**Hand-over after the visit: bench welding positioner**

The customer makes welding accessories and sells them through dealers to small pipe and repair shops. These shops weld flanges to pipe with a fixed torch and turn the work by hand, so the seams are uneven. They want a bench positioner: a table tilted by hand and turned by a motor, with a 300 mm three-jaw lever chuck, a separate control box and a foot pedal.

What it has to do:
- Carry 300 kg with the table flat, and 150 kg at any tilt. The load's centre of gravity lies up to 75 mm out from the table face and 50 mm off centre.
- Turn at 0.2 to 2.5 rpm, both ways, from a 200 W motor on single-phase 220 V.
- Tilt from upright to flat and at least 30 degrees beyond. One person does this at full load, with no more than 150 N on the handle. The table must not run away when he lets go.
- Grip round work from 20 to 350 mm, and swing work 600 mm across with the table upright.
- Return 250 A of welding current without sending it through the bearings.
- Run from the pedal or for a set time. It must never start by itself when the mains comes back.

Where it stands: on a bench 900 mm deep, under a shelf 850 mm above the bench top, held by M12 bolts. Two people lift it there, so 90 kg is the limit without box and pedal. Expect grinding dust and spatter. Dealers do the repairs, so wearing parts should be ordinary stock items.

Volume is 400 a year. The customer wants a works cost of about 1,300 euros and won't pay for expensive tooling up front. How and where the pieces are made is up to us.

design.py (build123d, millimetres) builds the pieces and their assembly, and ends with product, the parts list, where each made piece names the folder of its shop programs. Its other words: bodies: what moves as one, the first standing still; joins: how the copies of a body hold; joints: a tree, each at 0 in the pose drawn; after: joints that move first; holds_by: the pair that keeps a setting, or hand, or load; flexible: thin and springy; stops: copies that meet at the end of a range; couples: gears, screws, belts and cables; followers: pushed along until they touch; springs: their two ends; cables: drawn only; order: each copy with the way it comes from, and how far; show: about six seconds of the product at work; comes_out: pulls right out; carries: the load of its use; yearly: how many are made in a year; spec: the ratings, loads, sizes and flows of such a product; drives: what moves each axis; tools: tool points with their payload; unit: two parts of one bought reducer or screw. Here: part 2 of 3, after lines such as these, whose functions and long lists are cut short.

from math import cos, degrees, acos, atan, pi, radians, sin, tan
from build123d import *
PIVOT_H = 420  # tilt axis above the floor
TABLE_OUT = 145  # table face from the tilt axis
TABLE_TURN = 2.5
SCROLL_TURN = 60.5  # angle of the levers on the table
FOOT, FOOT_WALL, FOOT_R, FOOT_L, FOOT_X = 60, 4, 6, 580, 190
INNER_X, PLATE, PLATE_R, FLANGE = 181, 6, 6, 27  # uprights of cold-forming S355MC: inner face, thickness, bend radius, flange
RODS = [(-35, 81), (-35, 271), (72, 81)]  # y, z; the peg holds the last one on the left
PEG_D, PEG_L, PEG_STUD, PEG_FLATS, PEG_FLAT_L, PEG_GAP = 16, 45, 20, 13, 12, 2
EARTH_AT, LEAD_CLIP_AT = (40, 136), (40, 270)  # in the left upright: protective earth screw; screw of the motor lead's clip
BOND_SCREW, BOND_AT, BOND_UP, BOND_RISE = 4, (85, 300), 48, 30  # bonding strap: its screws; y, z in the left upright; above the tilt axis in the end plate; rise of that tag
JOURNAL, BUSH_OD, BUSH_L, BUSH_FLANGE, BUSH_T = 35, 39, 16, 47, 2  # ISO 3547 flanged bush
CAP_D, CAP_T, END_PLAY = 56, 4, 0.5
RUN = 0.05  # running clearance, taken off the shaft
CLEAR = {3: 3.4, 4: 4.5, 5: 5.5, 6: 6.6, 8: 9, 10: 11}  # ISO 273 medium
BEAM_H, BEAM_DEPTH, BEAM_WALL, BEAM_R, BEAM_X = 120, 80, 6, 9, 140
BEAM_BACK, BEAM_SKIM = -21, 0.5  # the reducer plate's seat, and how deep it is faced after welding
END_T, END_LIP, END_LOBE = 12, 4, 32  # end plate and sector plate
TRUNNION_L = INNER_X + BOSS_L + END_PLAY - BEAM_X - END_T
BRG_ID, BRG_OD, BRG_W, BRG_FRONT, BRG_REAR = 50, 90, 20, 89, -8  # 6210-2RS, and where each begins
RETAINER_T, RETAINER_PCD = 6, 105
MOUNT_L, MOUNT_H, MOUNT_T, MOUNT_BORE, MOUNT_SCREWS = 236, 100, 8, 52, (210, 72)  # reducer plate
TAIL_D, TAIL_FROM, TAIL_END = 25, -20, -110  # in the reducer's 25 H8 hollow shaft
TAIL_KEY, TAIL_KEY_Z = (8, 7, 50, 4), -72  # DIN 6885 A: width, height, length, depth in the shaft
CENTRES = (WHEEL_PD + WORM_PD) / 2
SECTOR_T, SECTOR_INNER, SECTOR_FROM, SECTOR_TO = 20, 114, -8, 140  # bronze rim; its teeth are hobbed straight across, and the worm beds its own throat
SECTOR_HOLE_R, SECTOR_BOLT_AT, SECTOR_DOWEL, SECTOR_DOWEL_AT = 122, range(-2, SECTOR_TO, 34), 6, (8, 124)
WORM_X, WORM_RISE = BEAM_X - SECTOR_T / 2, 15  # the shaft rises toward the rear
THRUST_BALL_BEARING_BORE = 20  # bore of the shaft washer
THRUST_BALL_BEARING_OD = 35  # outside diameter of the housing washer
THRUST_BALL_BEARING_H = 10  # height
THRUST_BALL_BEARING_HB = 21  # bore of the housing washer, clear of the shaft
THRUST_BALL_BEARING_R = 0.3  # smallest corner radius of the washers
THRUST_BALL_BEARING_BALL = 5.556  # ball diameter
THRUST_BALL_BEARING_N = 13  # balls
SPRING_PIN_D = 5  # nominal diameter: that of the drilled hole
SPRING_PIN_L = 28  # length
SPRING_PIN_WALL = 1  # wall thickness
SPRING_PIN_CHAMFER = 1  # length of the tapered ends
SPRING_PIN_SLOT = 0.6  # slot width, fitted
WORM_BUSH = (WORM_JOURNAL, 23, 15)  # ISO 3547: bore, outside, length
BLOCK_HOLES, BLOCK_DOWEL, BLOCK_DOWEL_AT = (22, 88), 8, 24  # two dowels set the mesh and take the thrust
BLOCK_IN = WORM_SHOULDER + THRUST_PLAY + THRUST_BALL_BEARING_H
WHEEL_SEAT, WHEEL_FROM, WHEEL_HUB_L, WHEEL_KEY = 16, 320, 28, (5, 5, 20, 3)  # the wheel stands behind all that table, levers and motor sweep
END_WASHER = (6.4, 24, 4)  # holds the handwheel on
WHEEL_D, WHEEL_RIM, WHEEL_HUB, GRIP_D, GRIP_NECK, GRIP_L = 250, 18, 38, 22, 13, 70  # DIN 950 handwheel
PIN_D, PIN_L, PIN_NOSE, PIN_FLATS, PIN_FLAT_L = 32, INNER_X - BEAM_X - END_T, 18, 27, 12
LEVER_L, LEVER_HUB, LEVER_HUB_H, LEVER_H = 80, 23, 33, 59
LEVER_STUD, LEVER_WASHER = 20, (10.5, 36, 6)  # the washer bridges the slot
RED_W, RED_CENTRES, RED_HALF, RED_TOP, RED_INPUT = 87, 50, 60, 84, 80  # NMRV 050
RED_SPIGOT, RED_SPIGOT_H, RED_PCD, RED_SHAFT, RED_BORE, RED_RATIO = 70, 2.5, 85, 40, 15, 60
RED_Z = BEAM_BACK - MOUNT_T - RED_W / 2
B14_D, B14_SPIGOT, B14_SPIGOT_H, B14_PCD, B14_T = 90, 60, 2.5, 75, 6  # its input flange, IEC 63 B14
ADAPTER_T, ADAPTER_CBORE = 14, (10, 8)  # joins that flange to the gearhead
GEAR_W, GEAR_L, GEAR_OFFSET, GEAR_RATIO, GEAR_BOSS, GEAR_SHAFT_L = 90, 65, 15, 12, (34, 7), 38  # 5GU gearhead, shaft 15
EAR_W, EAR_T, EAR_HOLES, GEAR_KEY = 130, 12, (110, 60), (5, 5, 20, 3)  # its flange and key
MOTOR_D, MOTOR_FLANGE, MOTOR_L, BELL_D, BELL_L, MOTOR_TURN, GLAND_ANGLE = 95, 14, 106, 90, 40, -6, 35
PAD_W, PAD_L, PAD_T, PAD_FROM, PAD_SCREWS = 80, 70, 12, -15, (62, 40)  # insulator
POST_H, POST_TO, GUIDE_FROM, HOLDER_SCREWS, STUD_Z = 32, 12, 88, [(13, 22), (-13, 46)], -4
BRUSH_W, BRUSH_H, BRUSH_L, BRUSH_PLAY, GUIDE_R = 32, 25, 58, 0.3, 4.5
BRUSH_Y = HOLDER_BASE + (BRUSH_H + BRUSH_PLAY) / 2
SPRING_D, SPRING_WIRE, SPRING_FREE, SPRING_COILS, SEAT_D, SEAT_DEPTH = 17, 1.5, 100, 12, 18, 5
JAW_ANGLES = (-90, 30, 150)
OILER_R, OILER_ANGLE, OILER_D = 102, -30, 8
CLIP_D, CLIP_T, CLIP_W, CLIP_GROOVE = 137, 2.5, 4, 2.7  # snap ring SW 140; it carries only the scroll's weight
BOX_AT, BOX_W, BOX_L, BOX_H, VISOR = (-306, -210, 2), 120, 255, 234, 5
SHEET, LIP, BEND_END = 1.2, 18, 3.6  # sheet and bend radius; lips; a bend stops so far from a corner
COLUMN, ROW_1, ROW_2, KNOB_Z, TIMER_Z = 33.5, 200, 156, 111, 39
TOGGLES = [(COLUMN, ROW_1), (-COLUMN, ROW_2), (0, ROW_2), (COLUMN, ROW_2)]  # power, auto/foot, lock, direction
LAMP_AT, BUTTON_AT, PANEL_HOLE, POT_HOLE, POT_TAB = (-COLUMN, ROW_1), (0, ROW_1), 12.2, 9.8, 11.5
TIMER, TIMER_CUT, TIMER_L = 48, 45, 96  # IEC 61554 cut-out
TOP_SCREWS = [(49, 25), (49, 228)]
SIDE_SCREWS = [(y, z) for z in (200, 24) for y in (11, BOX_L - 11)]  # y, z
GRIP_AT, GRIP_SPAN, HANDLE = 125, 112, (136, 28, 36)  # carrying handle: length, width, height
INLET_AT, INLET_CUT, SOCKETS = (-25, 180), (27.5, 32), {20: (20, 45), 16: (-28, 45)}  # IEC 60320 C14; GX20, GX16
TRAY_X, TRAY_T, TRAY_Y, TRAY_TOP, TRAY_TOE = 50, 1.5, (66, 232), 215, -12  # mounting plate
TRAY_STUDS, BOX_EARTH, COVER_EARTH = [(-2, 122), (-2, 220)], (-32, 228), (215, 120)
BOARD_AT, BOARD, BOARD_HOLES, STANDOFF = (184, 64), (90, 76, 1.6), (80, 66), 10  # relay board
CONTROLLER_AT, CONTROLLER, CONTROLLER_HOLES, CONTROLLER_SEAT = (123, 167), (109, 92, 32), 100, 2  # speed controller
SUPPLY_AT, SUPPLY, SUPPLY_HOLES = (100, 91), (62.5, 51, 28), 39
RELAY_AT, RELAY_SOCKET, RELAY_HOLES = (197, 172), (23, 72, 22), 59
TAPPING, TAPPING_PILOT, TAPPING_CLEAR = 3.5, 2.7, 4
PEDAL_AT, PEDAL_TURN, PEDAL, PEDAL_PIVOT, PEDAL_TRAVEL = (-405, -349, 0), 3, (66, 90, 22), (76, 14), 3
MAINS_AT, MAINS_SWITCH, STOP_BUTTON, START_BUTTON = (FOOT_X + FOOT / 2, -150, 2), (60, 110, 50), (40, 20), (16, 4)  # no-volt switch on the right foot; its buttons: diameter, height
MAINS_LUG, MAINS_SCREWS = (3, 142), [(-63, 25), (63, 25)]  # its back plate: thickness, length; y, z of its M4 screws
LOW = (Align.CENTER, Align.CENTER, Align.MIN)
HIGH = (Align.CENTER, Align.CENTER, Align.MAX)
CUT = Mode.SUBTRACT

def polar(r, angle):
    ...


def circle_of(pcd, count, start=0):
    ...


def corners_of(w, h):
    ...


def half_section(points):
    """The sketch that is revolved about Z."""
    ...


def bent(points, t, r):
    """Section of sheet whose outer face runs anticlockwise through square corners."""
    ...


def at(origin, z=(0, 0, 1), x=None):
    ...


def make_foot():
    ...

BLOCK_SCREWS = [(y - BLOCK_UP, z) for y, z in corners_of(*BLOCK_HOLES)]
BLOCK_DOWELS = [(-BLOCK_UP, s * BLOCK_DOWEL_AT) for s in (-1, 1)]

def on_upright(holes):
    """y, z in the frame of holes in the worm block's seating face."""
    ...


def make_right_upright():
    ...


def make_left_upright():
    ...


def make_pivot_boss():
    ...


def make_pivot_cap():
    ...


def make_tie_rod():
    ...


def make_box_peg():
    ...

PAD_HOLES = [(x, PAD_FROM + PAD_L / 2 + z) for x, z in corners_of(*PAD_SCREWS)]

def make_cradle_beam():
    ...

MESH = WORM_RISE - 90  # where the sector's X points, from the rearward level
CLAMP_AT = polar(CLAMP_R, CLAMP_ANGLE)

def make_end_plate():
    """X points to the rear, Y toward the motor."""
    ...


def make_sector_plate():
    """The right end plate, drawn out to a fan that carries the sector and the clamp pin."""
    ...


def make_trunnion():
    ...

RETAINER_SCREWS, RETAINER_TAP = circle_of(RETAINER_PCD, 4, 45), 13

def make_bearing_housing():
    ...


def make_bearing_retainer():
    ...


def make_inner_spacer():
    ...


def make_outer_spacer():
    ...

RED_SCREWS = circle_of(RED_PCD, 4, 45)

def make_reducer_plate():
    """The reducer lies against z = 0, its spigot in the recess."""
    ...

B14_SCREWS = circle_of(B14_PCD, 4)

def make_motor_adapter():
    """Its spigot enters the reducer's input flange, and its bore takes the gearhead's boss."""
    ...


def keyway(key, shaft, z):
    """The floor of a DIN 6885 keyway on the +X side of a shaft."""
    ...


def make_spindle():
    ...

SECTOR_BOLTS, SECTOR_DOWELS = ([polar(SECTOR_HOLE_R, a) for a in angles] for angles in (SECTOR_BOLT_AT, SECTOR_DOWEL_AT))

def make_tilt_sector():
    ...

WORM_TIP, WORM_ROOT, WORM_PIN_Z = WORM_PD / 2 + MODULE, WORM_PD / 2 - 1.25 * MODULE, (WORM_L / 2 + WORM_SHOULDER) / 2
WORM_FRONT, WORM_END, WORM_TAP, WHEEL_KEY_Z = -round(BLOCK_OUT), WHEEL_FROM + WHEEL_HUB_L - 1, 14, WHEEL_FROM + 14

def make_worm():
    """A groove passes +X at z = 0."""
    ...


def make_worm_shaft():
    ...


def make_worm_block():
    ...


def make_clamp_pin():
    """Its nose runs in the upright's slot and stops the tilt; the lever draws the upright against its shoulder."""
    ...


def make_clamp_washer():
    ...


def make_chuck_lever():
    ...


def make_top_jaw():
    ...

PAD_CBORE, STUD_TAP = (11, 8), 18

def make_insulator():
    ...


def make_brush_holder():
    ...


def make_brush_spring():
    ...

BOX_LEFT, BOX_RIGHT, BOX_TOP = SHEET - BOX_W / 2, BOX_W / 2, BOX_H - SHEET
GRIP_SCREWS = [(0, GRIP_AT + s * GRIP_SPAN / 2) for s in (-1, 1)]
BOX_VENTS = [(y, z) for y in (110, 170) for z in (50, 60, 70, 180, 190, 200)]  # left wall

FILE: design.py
def make_box_cover():
    """Top and left wall; it stands out over the panel as a visor."""
    with BuildPart() as cover:
        extrude(Plane.XZ.offset(VISOR) * bent([(BOX_RIGHT, BOX_H), (-BOX_RIGHT, BOX_H), (-BOX_RIGHT, 0)], SHEET, SHEET), BOX_L + VISOR, dir=(0, 1, 0))
        with BuildSketch(Plane.XY.offset(BOX_H)):
            with Locations(TOP_SCREWS):
                Circle(TAPPING_CLEAR / 2)
            with Locations(GRIP_SCREWS):
                Circle(CLEAR[5] / 2)
        extrude(amount=-SHEET, mode=CUT)
        with BuildSketch(Plane.YZ.offset(-BOX_RIGHT)):
            with Locations(SIDE_SCREWS):
                Circle(TAPPING_CLEAR / 2)
            with Locations(BOX_VENTS):
                SlotOverall(45, 3)
            with Locations(COVER_EARTH):
                Circle(4 / 2)
        extrude(amount=SHEET, mode=CUT)
    return cover.part


TRAY_FACE = TRAY_X - TRAY_T
STANDOFFS = [(BOARD_AT[0] + y, BOARD_AT[1] + z) for y, z in corners_of(*BOARD_HOLES)]
CONTROLLER_SCREWS = [(CONTROLLER_AT[0] + s * CONTROLLER_HOLES / 2, CONTROLLER_AT[1]) for s in (-1, 1)]
SUPPLY_SCREWS = [(SUPPLY_AT[0] + s * SUPPLY_HOLES / 2, SUPPLY_AT[1]) for s in (-1, 1)]
RELAY_SCREWS = [(RELAY_AT[0], RELAY_AT[1] + s * RELAY_HOLES / 2) for s in (-1, 1)]


def make_mounting_plate():
    with BuildPart() as tray:
        extrude(Plane.XZ.offset(-TRAY_Y[0]) * bent([(TRAY_TOE, SHEET), (TRAY_X, SHEET), (TRAY_X, TRAY_TOP)], TRAY_T, TRAY_T), TRAY_Y[1] - TRAY_Y[0], dir=(0, 1, 0))
        with Locations(TRAY_STUDS):
            Hole(CLEAR[4] / 2)
        with BuildSketch(Plane.YZ.offset(TRAY_FACE)):
            for spots, d in ((STANDOFFS, 4.2), (CONTROLLER_SCREWS + RELAY_SCREWS, TAPPING_PILOT), (SUPPLY_SCREWS, CLEAR[3])):
                with Locations(spots):
                    Circle(d / 2)
        extrude(amount=TRAY_T, mode=CUT)
    return tray.part


def make_relay_board():
    with BuildPart() as board:
        Box(*BOARD, align=LOW)
        with Locations(corners_of(*BOARD_HOLES)):
            Hole(3.2 / 2)
    return board.part


# ======================================================================== Standard parts
KEY_SIZE = {3: 2.5, 4: 3, 5: 4, 6: 5, 8: 6, 10: 8}
NUT_SIZE = {4: (7, 3.2), 5: (8, 4.7), 6: (10, 5.2), 8: (13, 6.8), 10: (16, 8.4), 16: (24, 8)}  # ISO 4032; M16: ISO 4035
WASHER_SIZE = {4: (4.3, 9, 0.8), 5: (5.3, 10, 1), 6: (6.4, 12, 1.6), 8: (8.4, 16, 1.6), 10: (10.5, 20, 2)}
SOCKET_HEAD = {4: 7, 5: 8.5, 6: 10, 8: 13, 10: 16}


def shank(d, length):
    return [(0, -length), (d / 2, -length, 0.08 * d)]


def socket_screw(profile, key, depth):
    with BuildPart() as screw:
        revolve(half_section(profile), Axis.Z)
        with BuildSketch(Plane.XY.offset(profile[-1][1])):
            RegularPolygon(key / 2, 6, major_radius=False)
        extrude(amount=-depth, mode=CUT)
    return screw.part


def make_cap_screw(d, length):
    head = SOCKET_HEAD[d] / 2
    return socket_screw([*shank(d, length), (d / 2, 0), (head, 0), (head, d, 0.09 * d), (0, d)], KEY_SIZE[d], 0.55 * d)


def make_sunk_screw(d, length):
    return socket_screw([*shank(d, length), (d / 2, -0.62 * d), (1.12 * d, 0), (0, 0)], {6: 4, 8: 5}[d], 0.45 * d)


def make_button_screw(d, length):
    return socket_screw([*shank(d, length), (d / 2, 0), (0.875 * d, 0), (0.875 * d, 0.08 * d), (0.79 * d, 0.22 * d), (0.6 * d, 0.41 * d), (0.35 * d, 0.55 * d), (0, 0.55 * d)], 0.6 * d, 0.35 * d)


def make_pan_screw(d, length, point=False):
    with BuildPart() as screw:
        revolve(half_section([*([(0, -length), (0.1 * d, -length), (d / 2, 0.8 * d - length)] if point else shank(d, length)), (d / 2, 0), (0.94 * d, 0), (0.94 * d, 0.8 * d, 0.3 * d), (0, 0.8 * d)]), Axis.Z)
        with Locations((0, 0, 0.8 * d)), PolarLocations(0, 2, 0, 180):
            Box(d, 0.22 * d, 0.45 * d, align=HIGH, mode=CUT)
    return screw.part


def make_ring(bore, outside, height):
    with BuildPart() as part:
        Cylinder(outside / 2, height, align=LOW)
        Hole(bore / 2)
    return part.part


def make_nut(d, flats, height, collar=0):
    with BuildPart() as nut:
        with BuildSketch():
            RegularPolygon(flats / 2, 6, major_radius=False)
        extrude(amount=height)
        revolve(half_section([(0, 0), (0.58 * flats, 0), (0.58 * flats, height - 0.05 * flats), (0.49 * flats, height), (0, height)]), Axis.Z, mode=Mode.INTERSECT)
        if collar:
            Cylinder(collar / 2, 0.8, align=LOW)
        Hole(d / 2)
    return nut.part


def make_pin(d, length):
    with BuildPart() as pin:
        revolve(half_section([(0, 0), (d / 2, 0, 0.08 * d), (d / 2, length, 0.08 * d), (0, length)]), Axis.Z)
    return pin.part


def make_spring_pin_pin():
    with BuildPart() as pin:
        with Locations((0, 0, -SPRING_PIN_L / 2)):
            Cylinder(SPRING_PIN_D / 2, SPRING_PIN_L)
            chamfer(pin.edges().filter_by(GeomType.CIRCLE), SPRING_PIN_CHAMFER, 0.5 * SPRING_PIN_WALL)
            Cylinder(SPRING_PIN_D / 2 - SPRING_PIN_WALL, SPRING_PIN_L, mode=Mode.SUBTRACT)
        with Locations((0, -SPRING_PIN_D / 2, -SPRING_PIN_L / 2)):
            Box(SPRING_PIN_SLOT, SPRING_PIN_D, SPRING_PIN_L, mode=Mode.SUBTRACT)
    return pin.part


def make_threaded_rod(d, length):
    with BuildPart() as rod:
        revolve(half_section([*shank(d, length), (d / 2, 0, 0.08 * d), (0, 0)]), Axis.Z)
    return rod.part


def make_key(key):
    with BuildPart() as part:
        with BuildSketch():
            SlotOverall(key[2], key[0])
        extrude(amount=key[1])
    return part.part


def make_flanged_bush(bore, outside, length, flange, t):
    with BuildPart() as bush:
        revolve(half_section([(bore / 2, t - length, 0.3), (outside / 2, t - length, 0.6), (outside / 2, 0), (flange / 2, 0), (flange / 2, t), (bore / 2, t, 0.5)]), Axis.Z)
    return bush.part


def make_bearing_inner():
    with BuildPart() as inner:
        revolve(half_section([(BRG_ID / 2, 0, 1), (31, 0), (31, BRG_W), (BRG_ID / 2, BRG_W, 1)]), Axis.Z)
    return inner.part


def make_bearing_outer():
    """With balls, cage and both seals."""
    with BuildPart() as outer:
        revolve(half_section([(31.03, 1), (40, 1), (40, 0), (BRG_OD / 2, 0, 1), (BRG_OD / 2, BRG_W, 1), (40, BRG_W), (40, BRG_W - 1), (31.03, BRG_W - 1)]), Axis.Z)
    return outer.part


def thrust_ball_bearing_helper(bore, outside):
    with BuildPart() as washer:
        Cylinder(outside / 2, (THRUST_BALL_BEARING_H - 0.55 * THRUST_BALL_BEARING_BALL) / 2, align=(Align.CENTER, Align.CENTER, Align.MIN))
        Cylinder(bore / 2, THRUST_BALL_BEARING_H, mode=Mode.SUBTRACT)
        fillet(washer.edges().filter_by(GeomType.CIRCLE).group_by(Axis.Z)[0], THRUST_BALL_BEARING_R)
        with Locations((0, 0, THRUST_BALL_BEARING_H / 2 + 0.02 * THRUST_BALL_BEARING_BALL - 0.02)):
            Torus((THRUST_BALL_BEARING_BORE + THRUST_BALL_BEARING_OD) / 4, 0.52 * THRUST_BALL_BEARING_BALL, mode=Mode.SUBTRACT)  # the groove that the balls run in
    return washer.part


def make_thrust_ball_bearing_housing_washer():
    return thrust_ball_bearing_helper(THRUST_BALL_BEARING_HB, THRUST_BALL_BEARING_OD)


def make_thrust_ball_bearing_balls():
    with BuildPart() as balls:
        Cylinder((THRUST_BALL_BEARING_BORE + THRUST_BALL_BEARING_OD) / 4 + 0.58 * THRUST_BALL_BEARING_BALL, 0.35 * THRUST_BALL_BEARING_BALL)  # the cage
        Cylinder((THRUST_BALL_BEARING_BORE + THRUST_BALL_BEARING_OD) / 4 - 0.58 * THRUST_BALL_BEARING_BALL, THRUST_BALL_BEARING_H, mode=Mode.SUBTRACT)
        with PolarLocations((THRUST_BALL_BEARING_BORE + THRUST_BALL_BEARING_OD) / 4, THRUST_BALL_BEARING_N):
            Sphere(THRUST_BALL_BEARING_BALL / 2)
    return Pos(0, 0, THRUST_BALL_BEARING_H / 2) * balls.part


def make_thrust_ball_bearing_shaft_washer():
    return Location((0, 0, THRUST_BALL_BEARING_H), (180, 0, 0)) * thrust_ball_bearing_helper(THRUST_BALL_BEARING_BORE, THRUST_BALL_BEARING_OD - 0.2)


LOCKNUT = (70, 11)  # DIN 981 KM10


def make_locknut():
    with BuildPart() as nut:
        revolve(half_section([(BRG_ID / 2, 0), (LOCKNUT[0] / 2, 0, 0.5), (LOCKNUT[0] / 2, LOCKNUT[1] - 3), (30.5, LOCKNUT[1]), (BRG_ID / 2, LOCKNUT[1])]), Axis.Z)
        with PolarLocations(LOCKNUT[0] / 2, 4):
            Box(5, 6, LOCKNUT[1], align=LOW, mode=CUT)
    return nut.part


def make_circlip():
    with BuildPart() as clip:
        with BuildSketch():
            Circle(CLIP_D / 2 + CLIP_W)
            Circle(CLIP_D / 2, mode=CUT)
            Rectangle(CLIP_D, 6, align=(Align.MIN, Align.CENTER), mode=CUT)
        extrude(amount=CLIP_T)
    return clip.part


def make_oiler():
    with BuildPart() as oiler:
        revolve(half_section([(1.5, -7), (OILER_D / 2, -7, 0.5), (OILER_D / 2, 0), (5, 0), (5, 1.5, 0.4), (1.5, 1.5)]), Axis.Z)
        with Locations((0, 0, -0.3)):
            Sphere(1.8)
    return oiler.part


# ======================================================================== Bought units: drive
RED_TAP, RED_SEAL = 14, (62, 8)


def make_reducer_case():
    middle, length = (RED_HALF - RED_TOP) / 2, RED_HALF + RED_TOP
    with BuildPart() as case:
        for side in (-1, 1):
            with BuildSketch(Plane.XY.offset(side * RED_W / 2)), Locations((middle, 0)):
                RectangleRounded(length, 2 * RED_HALF, 5)
            extrude(amount=-side * 12)
            with BuildSketch(Plane.XY.offset(side * RED_W / 2)):
                with Locations((middle, 0)):
                    RectangleRounded(length - 10, 2 * RED_HALF - 10, 5)
                Circle(RED_PCD / 2 + 1, mode=CUT)
                with PolarLocations(RED_PCD / 2, 8):
                    Circle(8, mode=CUT)
            extrude(amount=-side * 6, mode=CUT)
        Cylinder(RED_HALF - 8, RED_W - 24)
        with Locations([(middle, 0, z) for z in (-21, -7, 7, 21)]):  # cooling ribs
            Box(length - 4, 2 * RED_HALF - 4, 3)
        with Locations(at((-RED_CENTRES, -RED_HALF, 0), (0, 1, 0))):
            Cylinder(28, RED_HALF + RED_INPUT, align=LOW)
        with Locations(at((-RED_CENTRES, RED_INPUT, 0), (0, 1, 0), (1, 0, 0))):  # input flange
            Cylinder(B14_D / 2, B14_T, align=HIGH)
            Cylinder(B14_SPIGOT / 2, B14_SPIGOT_H + 0.5, align=HIGH, mode=CUT)
            with PolarLocations(B14_PCD / 2, 8):
                Cylinder(CLEAR[5] / 2, B14_T, align=HIGH, mode=CUT)
        Cylinder(RED_SPIGOT / 2 - RUN / 2, RED_W + 2 * RED_SPIGOT_H)
        Cylinder(41, 30, mode=CUT)
        Hole(RED_SHAFT / 2 + RUN / 2)
        with Locations(at((-RED_CENTRES, RED_INPUT, 0), (0, 1, 0))):
            Cylinder(12.03, RED_INPUT + RED_HALF - 8, align=HIGH, mode=CUT)
        for side in (-1, 1):
            with Locations(at((0, 0, side * (RED_W / 2 + RED_SPIGOT_H)), (0, 0, side))):
                Cylinder(RED_SEAL[0] / 2, RED_SEAL[1] + 1, align=HIGH, mode=CUT)
            with Locations([at((x, y, side * RED_W / 2), (0, 0, side)) for x, y in RED_SCREWS]):
                Cylinder(8 / 2, RED_TAP, align=HIGH, mode=CUT)
    return case.part


def make_shaft_seal():
    """DIN 3760 A; the lip is drawn as moulded, before the shaft widens it."""
    r, outside, width = RED_SHAFT / 2, RED_SEAL[0] / 2, RED_SEAL[1]
    with BuildPart() as seal:
        revolve(half_section([(r - 1.1, 2), (r + 1, 0), (r + 3, 0), (r + 3, width - 2), (outside - 2, width - 2), (outside - 2, 0), (outside, 0), (outside, width), (r + 1, width), (r + 1, 5)]), Axis.Z)
    return seal.part


def keyed_bore(d, key):
    with BuildSketch(mode=Mode.PRIVATE) as bore:
        Circle(d / 2)
        Rectangle(d / 2 - key[3] + key[1] + 0.3, key[0] + 0.02, align=(Align.MIN, Align.CENTER))
    return bore.sketch


def make_reducer_wheel():
    bore = keyed_bore(TAIL_D, TAIL_KEY)
    with BuildPart() as wheel:
        Cylinder(RED_SHAFT / 2, RED_W + 2 * RED_SPIGOT_H)
        Cylinder(RED_CENTRES - 12.5, 29.9)
        extrude(bore, RED_W, both=True, mode=CUT)
    return wheel.part


def make_reducer_worm():
    bore = keyed_bore(RED_BORE, GEAR_KEY)
    with BuildPart() as worm:
        with Locations((0, 0, -3.5)):
            Cylinder(12, RED_INPUT + RED_HALF - 11.6, align=HIGH)
        extrude(bore, -32, mode=CUT)
    return worm.part


def make_gearhead_case():
    with BuildPart() as case:
        with BuildSketch():
            RectangleRounded(GEAR_W, GEAR_W, 6)
        extrude(amount=GEAR_L)
        with BuildSketch():
            RectangleRounded(EAR_W, GEAR_W, 6)
        extrude(amount=EAR_T)
        with Locations((0, 0, 16)):
            Cylinder(40, 16.1, align=LOW, mode=CUT)
            Cylinder(25, GEAR_L - 16, align=LOW, mode=CUT)
        with Locations((0, 0, 40)):
            Cylinder(40, GEAR_L - 40, align=LOW, mode=CUT)
        with Locations((-GEAR_OFFSET, 0)):
            Cylinder((GEAR_BOSS[0] - RUN) / 2, GEAR_BOSS[1], align=HIGH)
            Hole(RED_BORE / 2 + 0.02)
        with Locations(corners_of(*EAR_HOLES)):
            Hole(CLEAR[8] / 2)
    return case.part


GEAR_KEY_Z = -26


def make_gearhead_shaft():
    with BuildPart() as shaft:
        revolve(half_section([(0, -GEAR_SHAFT_L), (RED_BORE / 2 - 0.01, -GEAR_SHAFT_L, 0.5), (RED_BORE / 2 - 0.01, 16.05), (23, 16.05), (23, 32), (9.5, 32), (9.5, 39), (0, 39)]), Axis.Z)
        with BuildSketch(keyway(GEAR_KEY, RED_BORE, GEAR_KEY_Z)):
            SlotOverall(GEAR_KEY[2], GEAR_KEY[0])
        extrude(amount=GEAR_KEY[1], mode=CUT)
    return shaft.part


BELL_Z, BRUSH_Z, GLAND_Z, GLAND_L = MOTOR_FLANGE + MOTOR_L, 20, 16, 10
BRUSH_ANGLES = (MOTOR_TURN - 90, MOTOR_TURN + 90)


def radial(angle, r, z):
    return at((*polar(r, angle), z), (*polar(1, angle), 0), (0, 0, 1))


def make_motor_shield():
    with BuildPart() as shield:
        with BuildSketch():
            RectangleRounded(GEAR_W, GEAR_W, 6)
        extrude(amount=MOTOR_FLANGE - 5)
        with Locations((0, 0, MOTOR_FLANGE)):
            Cylinder(MOTOR_D / 2, 5, align=HIGH)
        Hole(7.53)
    return shield.part


def make_motor_stator():
    """The steel tube with its two magnets."""
    with BuildPart() as stator:
        Cylinder(MOTOR_D / 2, MOTOR_L, align=LOW)
        Hole(MOTOR_D / 2 - 4)
        with BuildSketch(Plane.XY.offset(15)):
            Circle(MOTOR_D / 2 - 3)
            Circle(32, mode=CUT)
            Rectangle(24, MOTOR_D, mode=CUT)
        extrude(amount=MOTOR_L - 30)
    return stator.part


def make_motor_armature():
    """Pinion, shaft, windings, stack and commutator."""
    steps = [(5, -32), (7.5, -6), (14, MOTOR_FLANGE + 0.05), (27, 18), (31.4, 29), (27, BELL_Z - 15), (7.5, BELL_Z - 4), (15, BELL_Z + 9), (7.5, BELL_Z + 29), (0, BELL_Z + 37)]
    with BuildPart() as armature:
        revolve(half_section([(0, steps[0][1]), *[p for (r, z), (_, top) in zip(steps, steps[1:]) for p in ((r, z), (r, top))], steps[-1]]), Axis.Z)
    return armature.part


def make_motor_end_bell():
    with BuildPart() as bell:
        revolve(half_section([(39, 0), (MOTOR_D / 2, 0), (MOTOR_D / 2, 5), (BELL_D / 2, 7), (BELL_D / 2, BELL_L, 1.5), (0, BELL_L), (0, 37.05), (7.53, 37.05), (7.53, 31), (39, 31)]), Axis.Z)
        with Locations([radial(a, MOTOR_D / 2 + 0.5, BRUSH_Z) for a in BRUSH_ANGLES]):
            Cylinder(14, 10, align=HIGH)
            Cylinder(7, 30, align=HIGH)
            Cylinder(11, 7, align=HIGH, mode=CUT)
            Box(10.1, 6.1, 31, align=HIGH, mode=CUT)
        with BuildSketch(radial(GLAND_ANGLE, BELL_D / 2 - 3, GLAND_Z)):  # cable gland
            RegularPolygon(9, 6)
        extrude(amount=7)
        with Locations(radial(GLAND_ANGLE, BELL_D / 2 + GLAND_L, GLAND_Z)):
            Cylinder(7, GLAND_L, align=HIGH)
            Cylinder(3.6, GLAND_L + 10, align=HIGH, mode=CUT)
    return bell.part


def make_motor_brush_cap():
    """The screw cap with its spring and carbon brush."""
    with BuildPart() as cap:
        revolve(half_section([(0, -7), (11, -7), (11, 0.5, 0.5), (8, 0.5), (8, -0.5), (6.5, -0.5), (6.5, 1), (0, 1)]), Axis.Z)
        with Locations((0, 0, 1)):
            Box(13, 1.5, 1.5, align=HIGH, mode=CUT)
        with Locations((0, 0, -7)):
            Box(10, 6, MOTOR_D / 2 - 21.5, align=HIGH)
    return cap.part


GRIP_R, RIM_Z = (WHEEL_D - WHEEL_RIM) / 2, WHEEL_HUB_L - WHEEL_RIM / 2


def make_handwheel():
    bore = keyed_bore(WHEEL_SEAT, WHEEL_KEY)
    with BuildPart() as wheel:
        with BuildSketch(Plane.XZ), Locations((GRIP_R, RIM_Z)):
            RectangleRounded(WHEEL_RIM, WHEEL_RIM, 6)
        revolve(axis=Axis.Z)
        revolve(half_section([(0, 0), (WHEEL_HUB / 2, 0, 1), (WHEEL_HUB / 2, WHEEL_HUB_L, 2), (0, WHEEL_HUB_L)]), Axis.Z)
        for angle in (90, 210, 330):
            with BuildSketch(radial(angle, 0, RIM_Z - 1)):
                Ellipse(5.5, 10)
            extrude(amount=GRIP_R)
        with Locations((0, GRIP_R, WHEEL_HUB_L)):  # revolving crank handle
            add(Solid.revolve(half_section([(0, -4), (GRIP_NECK / 2, -4), (GRIP_NECK / 2, 8), (GRIP_D / 2, GRIP_L - 25), (GRIP_D / 2, GRIP_L, 3), (0, GRIP_L)]), 360, Axis.Z))
        extrude(bore, WHEEL_HUB_L, mode=CUT)
        Cone(WHEEL_SEAT / 2 + 0.6, WHEEL_SEAT / 2 - 0.4, 1, align=LOW, mode=CUT)
    return wheel.part


def make_clamp_stud():
    with BuildPart() as stud:
        revolve(half_section([*shank(10, LEVER_STUD), (5, 0), (8, 0, 0.5), (8, 8), (6.8, 8), (6.8, 18), (0, 18)]), Axis.Z)
    return stud.part


def make_clamp_lever():
    with BuildPart() as lever:
        for x, z, w, h in [(0, LEVER_HUB_H - 9, 15, 13), (0.3 * LEVER_L, LEVER_HUB_H - 1, 14, 11), (0.65 * LEVER_L, LEVER_H - 14, 16, 10), (LEVER_L, LEVER_H - 4.5, 17, 9)]:
            with BuildSketch(Plane((x, 0, z), x_dir=(0, 1, 0), z_dir=(1, 0, 0))):
                Ellipse(w / 2, h / 2)
        loft()
        fillet(lever.edges().group_by(Axis.X)[-1], 2)
        revolve(half_section([(0, 18), (6.8, 18), (6.8, 8), (LEVER_HUB / 2, 8), (LEVER_HUB / 2 - 1, LEVER_HUB_H, 1.5), (0, LEVER_HUB_H)]), Axis.Z)
    return lever.part


CLIP_OUT, CLIP_UP, LEAD_D = 16, 5.2, 7


def make_cable_clip():
    with BuildPart() as clip:
        with BuildSketch(Plane.XZ):
            with Locations((-CLIP_OUT, CLIP_UP)):
                Circle(CLIP_UP - 0.1)
            with Locations((-CLIP_OUT, 0)):
                Rectangle(CLIP_OUT + 8, WASHER_SIZE[6][2], align=Align.MIN)
            with Locations((-CLIP_OUT, CLIP_UP)):
                Circle(LEAD_D / 2 + 0.05, mode=CUT)
        extrude(amount=7.5, both=True)
        Hole(WASHER_SIZE[6][0] / 2)
    return clip.part


# ======================================================================== Bought units: welding return
LUG_T, LUG_FROM, LUG_TO, LUG_UP, PIGTAIL_X = 2, 17, 27, 4.5, 12.5
PIGTAILS = [(7, 18), (-7, 26)]  # two pairs of sleeved 12.5 mm2 leads: height from the brush's middle, radius of their loop


def make_brush():
    with BuildPart() as brush:
        Box(BRUSH_W, BRUSH_H, BRUSH_L, align=HIGH)
        chamfer(brush.edges().filter_by(Axis.Z), 3)
        with Locations((0, 0, -BRUSH_L)):
            Cylinder(SEAT_D / 2, SEAT_DEPTH, align=LOW, mode=CUT)
    return brush.part


def make_brush_lug():
    """Its barrel takes the four stranded leads and points along +Y."""
    with BuildPart() as lug:
        with BuildSketch():
            Circle(12)
            Polygon((-12, 0), (12, 0), (17, LUG_FROM), (17, LUG_TO), (-17, LUG_TO), (-17, LUG_FROM), align=None)
        extrude(amount=LUG_T)
        Hole(WASHER_SIZE[10][0] / 2)
        with BuildSketch(Plane.XZ.offset(-LUG_FROM)), Locations((0, LUG_UP)):
            RectangleRounded(34, 2 * LUG_UP, 3)
        extrude(amount=LUG_FROM - LUG_TO)
    return lug.part


# ======================================================================== Bought units: control box (panel parts face +Z)
THROW, BAT_Z, TAB_END, TOGGLE_TABS = 13, 7.8, -28, [(x, y) for x in (-5.25, 5.25) for y in (-9.5, 0, 9.5)]
TOGGLE, TOGGLE_LID = (19, 29), 1


def make_toggle_case():
    with BuildPart() as case:
        with Locations((0, 0, -TOGGLE_LID)):
            Box(*TOGGLE, 20 - TOGGLE_LID, align=HIGH)
        with Locations([(x, y, TAB_END) for x, y in TOGGLE_TABS]):
            Box(6.3, 0.8, 8, align=LOW)
    return case.part


def make_toggle_bush():
    mouth = lambda z: 1.8 / cos(radians(THROW)) + (z - BAT_Z) * tan(radians(THROW))
    with BuildPart() as bush:
        revolve(half_section([(0, 0), (6, 0), (6, 12, 0.6), (mouth(12), 12), (mouth(BAT_Z), BAT_Z), (0, BAT_Z)]), Axis.Z)
        Box(*TOGGLE, TOGGLE_LID, align=HIGH)
        with Locations((0, 0, BAT_Z)):
            Sphere(3.25, mode=CUT)
    return bush.part


def make_toggle_lever():
    with BuildPart() as lever:
        Sphere(3.2)
        revolve(half_section([(0, 0), (1.8, 0), (1.8, 6), (3, 19), (2.4, 21), (1, 21.7), (0, 21.7)]), Axis.Z)
    return lever.part


SIGNAL_TABS, SIGNAL_END = [(-3, 0), (3, 0)], -27


def make_signal_body(height):
    """Bezel and barrel of the pilot lamp and of the push button."""
    with BuildPart() as body:
        revolve(half_section([(0, -22), (6, -22), (6, 0), (8.5, 0), (8, height, 0.5), (5.55, height), (5.55, 1), (0, 1)]), Axis.Z)
        with Locations([(x, y, SIGNAL_END) for x, y in SIGNAL_TABS]):
            Box(0.6, 3, 5, align=LOW)
    return body.part


def make_signal_cap(d):
    with BuildPart() as cap:
        Cylinder(d / 2, 6, align=LOW)
        fillet(cap.edges().sort_by(Axis.Z)[-1], 1.5)
    return cap.part


POT_LUGS, POT_END, KNOB_UP = [(-7.5, -16), (0, -16), (7.5, -16)], -10, 1


def make_potentiometer():
    with BuildPart() as pot:
        Cylinder(12, 10, align=HIGH)
        Cylinder(9.5 / 2, 9.5, align=LOW)
        with Locations((POT_TAB, 0, -1)):
            Box(1, 2.4, 2.2, align=LOW)
        with Locations((0, -14, -2)):
            Box(20, 9, 2, align=HIGH)
        with Locations([(x, y, POT_END) for x, y in POT_LUGS]):
            Box(3, 0.6, 6, align=LOW)
        Cylinder(3.03, 9.5, align=LOW, mode=CUT)
    return pot.part


def make_knob():
    with BuildPart() as knob:
        revolve(half_section([(8.5, 0), (14.5, 0), (14.5, 2), (12, 4), (11, 18, 1), (7.5, 18), (7.5, 17.5), (0, 17.5), (0, 16.8), (3, 16.8), (3, 8), (8.5, 8)]), Axis.Z)
        with Locations((0, 0, 4.5)), PolarLocations(15.5, 7, 180 / 7):
            Cylinder(5, 14, align=LOW, mode=CUT)
        with BuildSketch(Plane.XZ):  # pointer line, over the top and down the skirt
            Polygon((7.5, 17.6), (10.6, 17.1), (11.6, 3.8), (14.1, 1.8), (16, 1.8), (16, 19), (7.5, 19), align=None)
        extrude(amount=0.5, both=True, mode=CUT)
    return knob.part


TIMER_FACE, TIMER_PINS = 7, {k + 1: (x, y) for k, (x, y) in enumerate([(x, 14) for x in (-15, -5, 5, 15)] + [(x, -2) for x in (-15, -5, 5, 15)])}


def make_timer_case():
    with BuildPart() as case:
        Box(TIMER, TIMER, TIMER_FACE, align=LOW)
        Box(TIMER_CUT - 0.3, TIMER_CUT - 0.3, TIMER_L - 3, align=HIGH)
        with Locations([(x, y, -TIMER_L) for x, y in TIMER_PINS.values()]):
            Cylinder(3, 3, align=LOW)
    return case.part


def make_timer_display():
    with BuildPart() as display:
        Box(32, 13, 0.6, align=LOW)
    return display.part


def make_timer_thumbwheels():
    with BuildPart() as wheels:
        Box(38, 18, 1, align=LOW)
        with GridLocations(6, 13, 5, 2):
            Box(3.5, 2.5, 2.5, align=LOW)
        with Locations((0, 0, 1)), GridLocations(6, 0, 5, 1):
            Box(3.5, 5, 0.6, align=HIGH, mode=CUT)
    return wheels.part


def make_timer_cover():
    with BuildPart() as cover:
        with BuildSketch():
            RectangleRounded(TIMER + 4, TIMER + 4, 2.5)
        extrude(amount=12)
        Box(TIMER, TIMER, 10.5, align=LOW, mode=CUT)
        with Locations([at((s * 17, TIMER / 2 + 2.5, 3), (1, 0, 0)) for s in (-1, 1)]):  # hinge knuckles
            Cylinder(1.8, 8)
    return cover.part


def make_timer_clip():
    with BuildPart() as clip:
        Box(TIMER + 3, TIMER + 3, 8, align=HIGH)
        Box(TIMER_CUT - 0.3, TIMER_CUT - 0.3, 8, align=HIGH, mode=CUT)
    return clip.part


INLET_TABS, INLET_END = {"L": (7, -8), "N": (-7, 0), "PE": (0, 9)}, -30


def make_inlet():
    with BuildPart() as inlet:
        Box(31, 36, 3, align=LOW)
        with BuildSketch():
            RectangleRounded(INLET_CUT[0] - 0.2, INLET_CUT[1] - 0.2, 2)
        extrude(amount=-22)
        with BuildSketch(Plane.XZ):  # snap barbs
            Polygon(*[(s * (INLET_CUT[0] / 2 + out), z) for s, rows in ((1, 1), (-1, -1)) for out, z in [(-0.2, -9), (0.5, -SHEET)][::rows]], align=None)
        extrude(amount=5, both=True)
        with BuildSketch(Plane.XY.offset(3)):
            Polygon((-12, -3), (12, -3), (12, 8), (7, 13), (-7, 13), (-12, 8), align=None)
            with Locations((-7, 3), (7, 3), (0, 7)):
                Rectangle(2, 4, mode=CUT)
        extrude(amount=-16, mode=CUT)
        with Locations((0, -10, 3)):  # fuse drawer
            Box(23, 9, 0.8, align=LOW)
        with Locations([(x, y, INLET_END) for x, y in INLET_TABS.values()]):
            Box(6.3, 0.8, 8, align=LOW)
    return inlet.part


SOCKET_CUPS, SOCKET_END, SOCKET_L, PLUG_END = {20: circle_of(11, 3, 90), 16: circle_of(7, 2)}, -13, 13, 45

def make_round_socket(d):
    with BuildPart() as socket:
        revolve(half_section([(0, -8), (d / 2, -8), (d / 2, -2.5), (d / 2 + 2, -2.5), (d / 2 + 2, 0), (d / 2, 0), (d / 2, SOCKET_L, 0.5), (d / 2 - 1.5, SOCKET_L), (d / 2 - 1.5, 1), (0, 1)]), Axis.Z)
        with Locations([(x, y, SOCKET_END) for x, y in SOCKET_CUPS[d]]):
            Cylinder(1.3, 5, align=LOW)
    return socket.part


def make_round_plug(d):
    with BuildPart() as plug:
        revolve(half_section([(0, 1), (d / 2 - 1.6, 1), (d / 2 - 1.6, SOCKET_L), (d / 2, SOCKET_L), (d / 2, 5), (d / 2 + 1.8, 5, 0.5), (d / 2 + 1.8, 16, 0.5), (d / 2, 16), (d / 2, 32), (d / 2 - 3, 37), (d / 2 - 3, PLUG_END), (0, PLUG_END)]), Axis.Z)
    return plug.part


SUPPLY_FLOOR = 5
SUPPLY_PINS, SUPPLY_STEP = {name: (7 - SUPPLY[0] / 2, (k - 2) * 7.6) for k, name in enumerate(("+", "-", "PE", "N", "L"))}, 14


def make_supply():
    with BuildPart() as supply:
        Box(*SUPPLY, align=LOW)
        with Locations((-SUPPLY[0] / 2, 0, SUPPLY_FLOOR)):
            Box(2 * SUPPLY_STEP, SUPPLY[1], SUPPLY[2], align=LOW, mode=CUT)
        with Locations((7, 0, SUPPLY[2])), GridLocations(10, 10, 4, 4):
            Cylinder(2.5, 1, align=HIGH, mode=CUT)
        with Locations((-SUPPLY_HOLES / 2, 0), (SUPPLY_HOLES / 2, 0)):
            Cylinder(3 / 2, 4, align=LOW, mode=CUT)
    return supply.part


def make_supply_terminals():
    with BuildPart() as strip:
        with Locations((SUPPLY_STEP / 2 - SUPPLY[0] / 2, 0, SUPPLY_FLOOR)):
            Box(SUPPLY_STEP, 40, SUPPLY_STEP - SUPPLY_FLOOR - 2, align=LOW)
        with Locations([(x, y, SUPPLY_STEP) for x, y in SUPPLY_PINS.values()]):
            Cylinder(2.8, 2, align=HIGH)
    return strip.part


RELAY_PINS, RELAY_SEAT = {"14": (8, 22), "24": (-8, 22), "11": (8, -31), "21": (-8, -31), "A1": (-8, -22), "A2": (8, -22)}, 6


def make_relay_socket():
    with BuildPart() as socket:
        Box(*RELAY_SOCKET, align=LOW)
        with Locations([(0, s * RELAY_HOLES / 2, RELAY_SOCKET[2]) for s in (-1, 1)]):
            CounterBoreHole(TAPPING_CLEAR / 2, 4.5, RELAY_SOCKET[2] - RELAY_SEAT)
        with Locations(list(RELAY_PINS.values())):
            Cylinder(3, RELAY_SOCKET[2] + 1, align=LOW)
    return socket.part


def make_relay():
    with BuildPart() as relay:
        Box(21.5, 28, 35, align=LOW)
        fillet(relay.edges().group_by(Axis.Z)[-1], 1)
    return relay.part


CONTROLLER_STRIP, CONTROLLER_STEP = 22, 14  # room in front of the cover; top of the terminals
CONTROLLER_PINS = {name: ((k - 3) * 11, (CONTROLLER_STRIP - CONTROLLER[1]) / 2) for k, name in enumerate(("L", "A+", "A-", "N", "P3", "P2", "P1"))}


def make_speed_controller():
    """Base plate and vented metal cover; five holes lead to the trimmers for least and most speed, ramp, IR compensation and current limit."""
    length, width, high = CONTROLLER
    with BuildPart() as controller:
        Box(length, width, CONTROLLER_SEAT, align=LOW)
        with Locations((0, CONTROLLER_STRIP / 2)):
            Box(CONTROLLER_HOLES - 12, width - CONTROLLER_STRIP, high, align=LOW)
        with BuildSketch(Plane.XY.offset(high)):
            with Locations((0, 22)), GridLocations(12, 0, 6, 1):
                SlotOverall(30, 4, rotation=90)
            with Locations((0, -10)), GridLocations(14, 0, 5, 1):
                Circle(3)
        extrude(amount=-2, mode=CUT)
        with Locations((-CONTROLLER_HOLES / 2, 0), (CONTROLLER_HOLES / 2, 0)):
            Hole(TAPPING_CLEAR / 2)
    return controller.part


def make_controller_terminals():
    with BuildPart() as strip:
        with Locations((0, CONTROLLER_PINS["N"][1], CONTROLLER_SEAT)):
            Box(80, 14, CONTROLLER_STEP - CONTROLLER_SEAT - 2, align=LOW)
        with Locations([(x, y, CONTROLLER_STEP) for x, y in CONTROLLER_PINS.values()]):
            Cylinder(3, 2, align=HIGH)
    return strip.part


STAR = (4.3, 8, 0.5)  # DIN 6797 A


def make_toothed_washer():
    with BuildPart() as washer:
        Cylinder(STAR[1] / 2, STAR[2], align=LOW)
        Hole(STAR[0] / 2)
        with PolarLocations(STAR[1] / 2, 8):
            Box(1.6, 1.2, STAR[2], align=LOW, mode=CUT)
    return washer.part


def make_earth_tag():
    with BuildPart() as tag:
        Cylinder(4.5, 0.8, align=LOW)
        Box(4, 10, 0.8, align=(Align.CENTER, Align.MAX, Align.MIN))
        with Locations(at((0, -7, 2.5), (0, -1, 0))):
            Cylinder(2.5, 9, align=LOW)
        Hole(WASHER_SIZE[4][0] / 2)
    return tag.part


def make_rubber_foot():
    with BuildPart() as foot:
        Cylinder(8, BOX_AT[2], align=LOW)
        fillet(foot.edges().sort_by(Axis.Z)[0], 1)
    return foot.part


def make_handle():
    length, width, high = HANDLE
    with BuildPart() as handle:
        with BuildSketch(Plane.YZ) as side:
            Polygon((-length / 2, 0), (length / 2, 0), (length / 2 - 10, high), (10 - length / 2, high), align=None)
            Polygon((24 - length / 2, 0), (length / 2 - 24, 0), (length / 2 - 28, high - 10), (28 - length / 2, high - 10), align=None, mode=CUT)
            fillet(side.vertices().group_by(Axis.Y)[-1], 14)
            fillet(side.vertices().filter_by(lambda v: abs(v.Y - high + 10) < 0.01 and abs(v.X) < length / 2 - 20), 7)
        extrude(amount=width / 2, both=True)
        with BuildSketch(Plane.XZ) as end:
            Trapezoid(width, high, 85, align=(Align.CENTER, Align.MIN))
            fillet(end.vertices().group_by(Axis.Y)[-1], 3)
        extrude(amount=length, both=True, mode=Mode.INTERSECT)
        with Locations([(0, s * length / 2, 14) for s in (-1, 1)]):  # a recess in each leg
            Box(14, 20, high, align=LOW, mode=CUT)
        with Locations([(0, s * GRIP_SPAN / 2) for s in (-1, 1)]):
            Cylinder(5 / 2, 12, align=LOW, mode=CUT)
    return handle.part


PEDAL_FOOT, PEDAL_CORD = 2, (10, PEDAL[1], 8)


def make_pedal_base():
    width, length, high = PEDAL
    with BuildPart() as base:
        with Locations((0, length / 2, PEDAL_FOOT)):
            Box(width - 3, length - 3, 12, align=LOW)
            with GridLocations(width - 22, length - 22, 2, 2):
                Cylinder(7, PEDAL_FOOT, align=HIGH)
        with Locations(at((0, *PEDAL_PIVOT), (1, 0, 0))):
            Cylinder(4, width - 3)
            Cylinder(1.5, width + 2)
        with Locations(at(PEDAL_CORD, (0, 1, 0))):
            Cylinder(3.5, 4, align=HIGH)
    return base.part


def make_pedal_treadle():
    width, length, high = PEDAL
    with BuildPart() as treadle:
        with Locations((0, length / 2, high)):
            Box(width, length, 9.5, align=HIGH)
        fillet(treadle.edges().group_by(Axis.Z)[-1], 1.5)
        with Locations(at((0, *PEDAL_PIVOT), (1, 0, 0))):
            Cylinder(5, width)
        with Locations((0, length / 2, high - 1.2)):
            Box(width - 2.4, length - 1.2, high, align=HIGH, mode=CUT)
        with Locations(at((0, *PEDAL_PIVOT), (1, 0, 0))):
            Cylinder(1.55, width, mode=CUT)
        with Locations((0, 32, high)):  # ribbed tread
            Box(width - 8, 56, 1, align=LOW)
            with GridLocations(0, 4, 1, 13):
                Box(width - 12, 2, 1.6, align=LOW)
    return treadle.part


def make_mains_switch():
    """Housing of the no-volt switch."""
    with BuildPart() as switch:
        Box(*MAINS_SWITCH, align=(Align.MIN, Align.CENTER, Align.MIN))
        fillet(switch.edges().filter_by(Axis.Z).group_by(Axis.X)[-1], 6)
        Box(*MAINS_LUG, MAINS_SWITCH[2], align=(Align.MIN, Align.CENTER, Align.MIN))
        with Locations([at((0, y, z), (1, 0, 0)) for y, z in MAINS_SCREWS]):
            Cylinder(CLEAR[4] / 2, MAINS_LUG[0], align=LOW, mode=CUT)
    return switch.part


# ======================================================================== Where things stand
X, Y, Z = Vector(1, 0, 0), Vector(0, 1, 0), Vector(0, 0, 1)
CRADLE = at((0, 0, PIVOT_H), -Y, X)
SHAFT = CRADLE * Rot(0, 0, TABLE_TURN)
TABLE = SHAFT * Pos(0, 0, TABLE_OUT)
SCROLL = TABLE * Rot(0, 0, SCROLL_TURN)
JAWS = [TABLE * Rot(0, 0, a) for a in JAW_ANGLES]
WORM_WAY, WORM_DOWN = Vector(0, *polar(1, WORM_RISE)), Vector(0, *polar(1, MESH))
WORM = at(Vector(WORM_X, 0, PIVOT_H) + WORM_DOWN * CENTRES, WORM_WAY, X)
CRANK = WORM * Rot(0, 0, 90)
THRUSTS = [WORM * at((0, 0, s * BLOCK_IN), -Z * s) for s in (-1, 1)]
SECTOR = at((WORM_X, 0, PIVOT_H), X, WORM_DOWN)
CLAMP = at((INNER_X + PLATE, CLAMP_AT[0], PIVOT_H + CLAMP_AT[1]), X, Y)
LEVER = CLAMP * Pos(0, 0, LEVER_WASHER[2]) * Rot(0, 0, 3)
REDUCER = CRADLE * Pos(0, 0, RED_Z)
INPUT = REDUCER * at((-RED_CENTRES, RED_INPUT, 0), Y, X)
GEAR_SHAFT = INPUT * Pos(0, 0, ADAPTER_T)
GEARHEAD = GEAR_SHAFT * Pos(GEAR_OFFSET, 0, 0)
MOTOR = GEARHEAD * Pos(0, 0, GEAR_L)
BELL = MOTOR * Pos(0, 0, BELL_Z)
MOUNT = [CRADLE * at((x, y, BEAM_BACK - MOUNT_T), -Z, X) for x, y in corners_of(*MOUNT_SCREWS)]
LEAD_CLIP = at((-INNER_X, *LEAD_CLIP_AT), X, -Z)
PAD = CRADLE * Pos(0, BEAM_H / 2, 0)
HOLDER = PAD * Pos(0, PAD_T, 0)
STUD = HOLDER * at((0, POST_H, STUD_Z), Y, -X)
BOX = Pos(BOX_AT)
PANEL = BOX * at((0, 0, 0), -Y, X)
BACK = BOX * at((0, BOX_L, 0), Y, -X)
SWITCHES = [PANEL * Pos(x, z, -SHEET) for x, z in TOGGLES]
POT = PANEL * Pos(0, KNOB_Z, -SHEET)
CLOCK = PANEL * Pos(0, TIMER_Z, 0)
INLET = BACK * Pos(-INLET_AT[0], INLET_AT[1], 0)
SOCKET = {d: BACK * Pos(-x, z, -SHEET) for d, (x, z) in SOCKETS.items()}
EARTH = BOX * Pos(*BOX_EARTH, SHEET + STAR[2])
LID_EARTH = BOX * at((BOX_LEFT + STAR[2], *COVER_EARTH), X, Y)
BONDS = [at((-BEAM_X - END_T - STAR[2], 0, PIVOT_H + BOND_UP), -X, -Z) * Rot(0, 0, -BOND_RISE), at((STAR[2] - INNER_X, *BOND_AT), X, -Y)]
TREAD = Pos(PEDAL_AT) * Rot(0, 0, PEDAL_TURN)
BOARD_UP = STANDOFF - TRAY_T


def on_tray(y, z, up=0):
    return BOX * at((TRAY_FACE - up, y, z), -X, -Y)


def side(s, x, y=0, z=PIVOT_H):
    """Facing outward, on the left (-1) or right (1)."""
    return at((s * x, y, z), X * s, Y * s)


def spot(place, *p):
    return (place * Pos(*p)).position


def way(place, *v):
    return spot(place, *v) - place.position


if __name__ == "__main__":
    SIDES = (-1, 1)
    foot, pivot_boss, pivot_cap, tie_rod, trunnion = make_foot(), make_pivot_boss(), make_pivot_cap(), make_tie_rod(), make_trunnion()
    chuck_lever, top_jaw, inner, outer = make_chuck_lever(), make_top_jaw(), make_bearing_inner(), make_bearing_outer()
    thrust_race, thrust_balls, thrust_washer = make_thrust_ball_bearing_housing_washer(), make_thrust_ball_bearing_balls(), make_thrust_ball_bearing_shaft_washer()
    pivot_bush, worm_bush, cable_clip = make_flanged_bush(JOURNAL, BUSH_OD, BUSH_L, BUSH_FLANGE, BUSH_T), make_ring(*WORM_BUSH), make_cable_clip()
    m4x8, m5x14, m5x20, m6x12, m6x16, m6x20, m6x25 = (make_cap_screw(*s) for s in ((4, 8), (5, 14), (5, 20), (6, 12), (6, 16), (6, 20), (6, 25)))
    m8x16, m8x20, m8x25, m8x30, m10x25 = (make_cap_screw(*s) for s in ((8, 16), (8, 20), (8, 25), (8, 30), (10, 25)))
    sunk6, sunk8, button10 = make_sunk_screw(6, 16), make_sunk_screw(8, 20), make_button_screw(10, 20)
    pan3x5, pan3x6, pan5x10, tapping9, tapping13 = make_pan_screw(3, 5), make_pan_screw(3, 6), make_pan_screw(5, 10), make_pan_screw(TAPPING, 9.5, True), make_pan_screw(TAPPING, 13, True)
    washer5, washer6, washer8, washer10 = (make_ring(*WASHER_SIZE[d]) for d in (5, 6, 8, 10))
    nut4, nut5, nut6, nut8, nut10, nut16 = (make_nut(d, *NUT_SIZE[d]) for d in NUT_SIZE)
    dowel6, dowel8, stud4, standoff, box_foot = make_pin(SECTOR_DOWEL, 30), make_pin(BLOCK_DOWEL, 20), make_pin(4, 10), make_ring(3, 4.2, STANDOFF), make_rubber_foot()
    key5, seal, brush_cap, toothed_washer, earth_tag = make_key(GEAR_KEY), make_shaft_seal(), make_motor_brush_cap(), make_toothed_washer(), make_earth_tag()
    toggle_case, toggle_bush, toggle_lever, toggle_nut, bezel_nut = make_toggle_case(), make_toggle_bush(), make_toggle_lever(), make_nut(12, 14, 3, 18), make_nut(12, 15, 3)
    assembly = Compound(children=[
        *[Pos(s * FOOT_X, 0, FOOT / 2) * foot for s in SIDES],  # Foot
        side(-1, INNER_X, z=0) * make_left_upright(),  # Left upright-1
        side(1, INNER_X, z=0) * make_right_upright(),  # Right upright-1
        *[side(s, INNER_X) * pivot_boss for s in SIDES],  # Pivot boss
        *[side(s, INNER_X) * Rot(180, 0, 0) * pivot_bush for s in SIDES],  # Pivot bush
        *[side(1, 0, y, z) * tie_rod for y, z in RODS],  # Tie rod
        *[side(s, INNER_X + PLATE, y, z) * m10x25 for s, rods in ((1, RODS), (-1, RODS[:2])) for y, z in rods],  # Rod screw
        side(-1, INNER_X + PLATE, *RODS[2]) * make_box_peg(),  # Box peg-1
        side(-1, INNER_X + PLATE + PEG_L + PEG_GAP, *RODS[2]) * m6x12,  # Peg screw-1
        side(1, WASHER_SIZE[8][2] - INNER_X, *EARTH_AT) * m8x20,  # Earth screw-1
        *[side(1, x, *EARTH_AT) * washer8 for x in (-INNER_X, -INNER_X - PLATE - WASHER_SIZE[8][2])],  # Earth washer
        side(-1, INNER_X + PLATE + WASHER_SIZE[8][2], *EARTH_AT) * nut8,  # Earth nut-1
        LEAD_CLIP * Pos(0, 0, WASHER_SIZE[6][2]) * m6x16,  # Clip screw-1
        side(-1, INNER_X + PLATE, *LEAD_CLIP_AT) * nut6,  # Clip nut-1
        WORM * make_worm_block(),  # Worm block-1
        *[WORM * at((0, 0, s * (BLOCK_IN + 0.5)), Z * s) * worm_bush for s in SIDES],  # Worm bush
        *[side(1, INNER_X + PLATE, y, z) * m8x16 for y, z in on_upright(BLOCK_SCREWS)],  # Block screw
        *[side(1, INNER_X + PLATE + 1 - 20, y, z) * dowel8 for y, z in on_upright(BLOCK_DOWELS)],  # Block dowel
        *[place * thrust_race for place in THRUSTS],  # Thrust race
        *[place * thrust_balls for place in THRUSTS],  # Thrust balls
        *[place * thrust_washer for place in THRUSTS],  # Thrust washer
        CRANK * make_worm(),  # Worm-1
        CRANK * at((SPRING_PIN_L / 2, 0, WORM_PIN_Z), X, Z) * make_spring_pin_pin(),  # Worm pin-1
        CRANK * make_worm_shaft(),  # Worm shaft-1
        CRANK * Location(keyway(WHEEL_KEY, WHEEL_SEAT, WHEEL_KEY_Z)) * make_key(WHEEL_KEY),  # Handwheel key-1
        CRANK * Pos(0, 0, WHEEL_FROM) * make_handwheel(),  # Handwheel-1
        CRANK * Pos(0, 0, WHEEL_FROM + WHEEL_HUB_L) * make_ring(*END_WASHER),  # Handwheel washer-1
        CRANK * Pos(0, 0, WHEEL_FROM + WHEEL_HUB_L + END_WASHER[2]) * m6x16,  # Handwheel screw-1
        CRADLE * make_cradle_beam(),  # Cradle beam-1
        side(1, -BEAM_X - END_T) * make_end_plate(),  # End plate-1
        side(1, BEAM_X) * make_sector_plate(),  # Sector plate-1
        *[side(s, BEAM_X + END_T) * trunnion for s in SIDES],  # Trunnion
        *[side(s, BEAM_X + END_T + TRUNNION_L) * pivot_cap for s in SIDES],  # Pivot cap
        *[side(s, BEAM_X + END_T + TRUNNION_L + CAP_T) * button10 for s in SIDES],  # Cap screw
        CRADLE * make_bearing_housing(),  # Bearing housing-1
        *[CRADLE * Pos(0, 0, z) * outer for z in (BRG_REAR, BRG_FRONT)],  # Bearing outer ring
        *[SHAFT * Pos(0, 0, z) * inner for z in (BRG_REAR, BRG_FRONT)],  # Bearing inner ring
        CRADLE * Pos(0, 0, BRG_REAR + BRG_W) * make_outer_spacer(),  # Outer spacer-1
        SHAFT * Pos(0, 0, BRG_REAR + BRG_W) * make_inner_spacer(),  # Inner spacer-1
        CRADLE * Pos(0, 0, BRG_FRONT + BRG_W) * make_bearing_retainer(),  # Bearing retainer-1
        *[CRADLE * Pos(x, y, BRG_FRONT + BRG_W + RETAINER_T - 0.08) * sunk6 for x, y in RETAINER_SCREWS],  # Retainer screw
        SECTOR * make_tilt_sector(),  # Tilt sector-1
        *[SECTOR * Pos(x, y, SECTOR_T / 2 + END_T) * m6x25 for x, y in SECTOR_BOLTS],  # Sector screw
        *[SECTOR * Pos(x, y, SECTOR_T / 2 + END_T - 30) * dowel6 for x, y in SECTOR_DOWELS],  # Sector dowel
        CLAMP * Pos(0, 0, -PLATE - PIN_L) * make_clamp_pin(),  # Clamp pin-1
        CLAMP * at((0, 0, -PLATE - PIN_L - END_T), -Z) * nut16,  # Clamp nut-1
        CLAMP * make_clamp_washer(),  # Clamp washer-1
        LEVER * make_clamp_stud(),  # Clamp stud-1
        LEVER * make_clamp_lever(),  # Clamp lever-1
        SHAFT * make_spindle(),  # Spindle-1
        SHAFT * Pos(0, 0, BRG_REAR - LOCKNUT[1]) * make_locknut(),  # Locknut-1
        SHAFT * Location(keyway(TAIL_KEY, TAIL_D, TAIL_KEY_Z)) * make_key(TAIL_KEY),  # Spindle key-1
        CRADLE * Pos(0, 0, BEAM_BACK - MOUNT_T) * make_reducer_plate(),  # Reducer plate-1
        *[CRADLE * Pos(x, y, BEAM_BACK - 0.09) * sunk8 for x, y in RED_SCREWS],  # Reducer screw
        *[place * washer6 for place in MOUNT[:1] + MOUNT[2:]],  # Plate washer
        *[place * cable_clip for place in (MOUNT[1], LEAD_CLIP)],  # Cable clip
        *[place * Pos(0, 0, WASHER_SIZE[6][2]) * m6x16 for place in MOUNT],  # Plate screw
        REDUCER * make_reducer_case(),  # Reducer case-1
        *[REDUCER * at((0, 0, s * (RED_W / 2 + RED_SPIGOT_H - RED_SEAL[1] - 1)), Z * s) * seal for s in SIDES],  # Reducer seal
        REDUCER * Rot(0, 0, TABLE_TURN) * make_reducer_wheel(),  # Reducer wheel-1
        INPUT * make_reducer_worm(),  # Reducer worm-1
        INPUT * make_motor_adapter(),  # Motor adapter-1
        *[INPUT * Pos(x, y, ADAPTER_T - ADAPTER_CBORE[1]) * m5x20 for x, y in B14_SCREWS],  # Adapter screw
        *[INPUT * at((x, y, -B14_T), -Z, (-y, x, 0)) * nut5 for x, y in B14_SCREWS],  # Adapter nut
        GEARHEAD * make_gearhead_case(),  # Gearhead case-1
        GEAR_SHAFT * make_gearhead_shaft(),  # Gearhead shaft-1
        GEAR_SHAFT * Location(keyway(GEAR_KEY, RED_BORE, GEAR_KEY_Z)) * key5,  # Gearhead key-1
        *[GEARHEAD * Pos(x, y, EAR_T) * m8x25 for x, y in corners_of(*EAR_HOLES)],  # Gearhead screw
        MOTOR * make_motor_shield(),  # Motor shield-1
        MOTOR * Pos(0, 0, MOTOR_FLANGE) * make_motor_stator(),  # Motor stator-1
        MOTOR * make_motor_armature(),  # Motor armature-1
        BELL * make_motor_end_bell(),  # Motor end bell-1
        *[BELL * radial(a, MOTOR_D / 2 + 0.5, BRUSH_Z) * brush_cap for a in BRUSH_ANGLES],  # Motor brush cap
        PAD * make_insulator(),  # Insulator-1
        *[PAD * at((x, PAD_T, z), Y) * washer6 for x, z in PAD_HOLES],  # Insulator washer
        *[PAD * at((x, PAD_T + WASHER_SIZE[6][2], z), Y) * m6x20 for x, z in PAD_HOLES],  # Insulator screw
        HOLDER * make_brush_holder(),  # Brush holder-1
        *[PAD * at((x, PAD_CBORE[1], z), -Y) * washer5 for x, z in HOLDER_SCREWS],  # Holder washer
        *[PAD * at((x, PAD_CBORE[1] - WASHER_SIZE[5][2], z), -Y) * m5x14 for x, z in HOLDER_SCREWS],  # Holder screw
        HOLDER * Pos(0, BRUSH_Y, POST_TO - SEAT_DEPTH) * make_brush_spring(),  # Brush spring-1
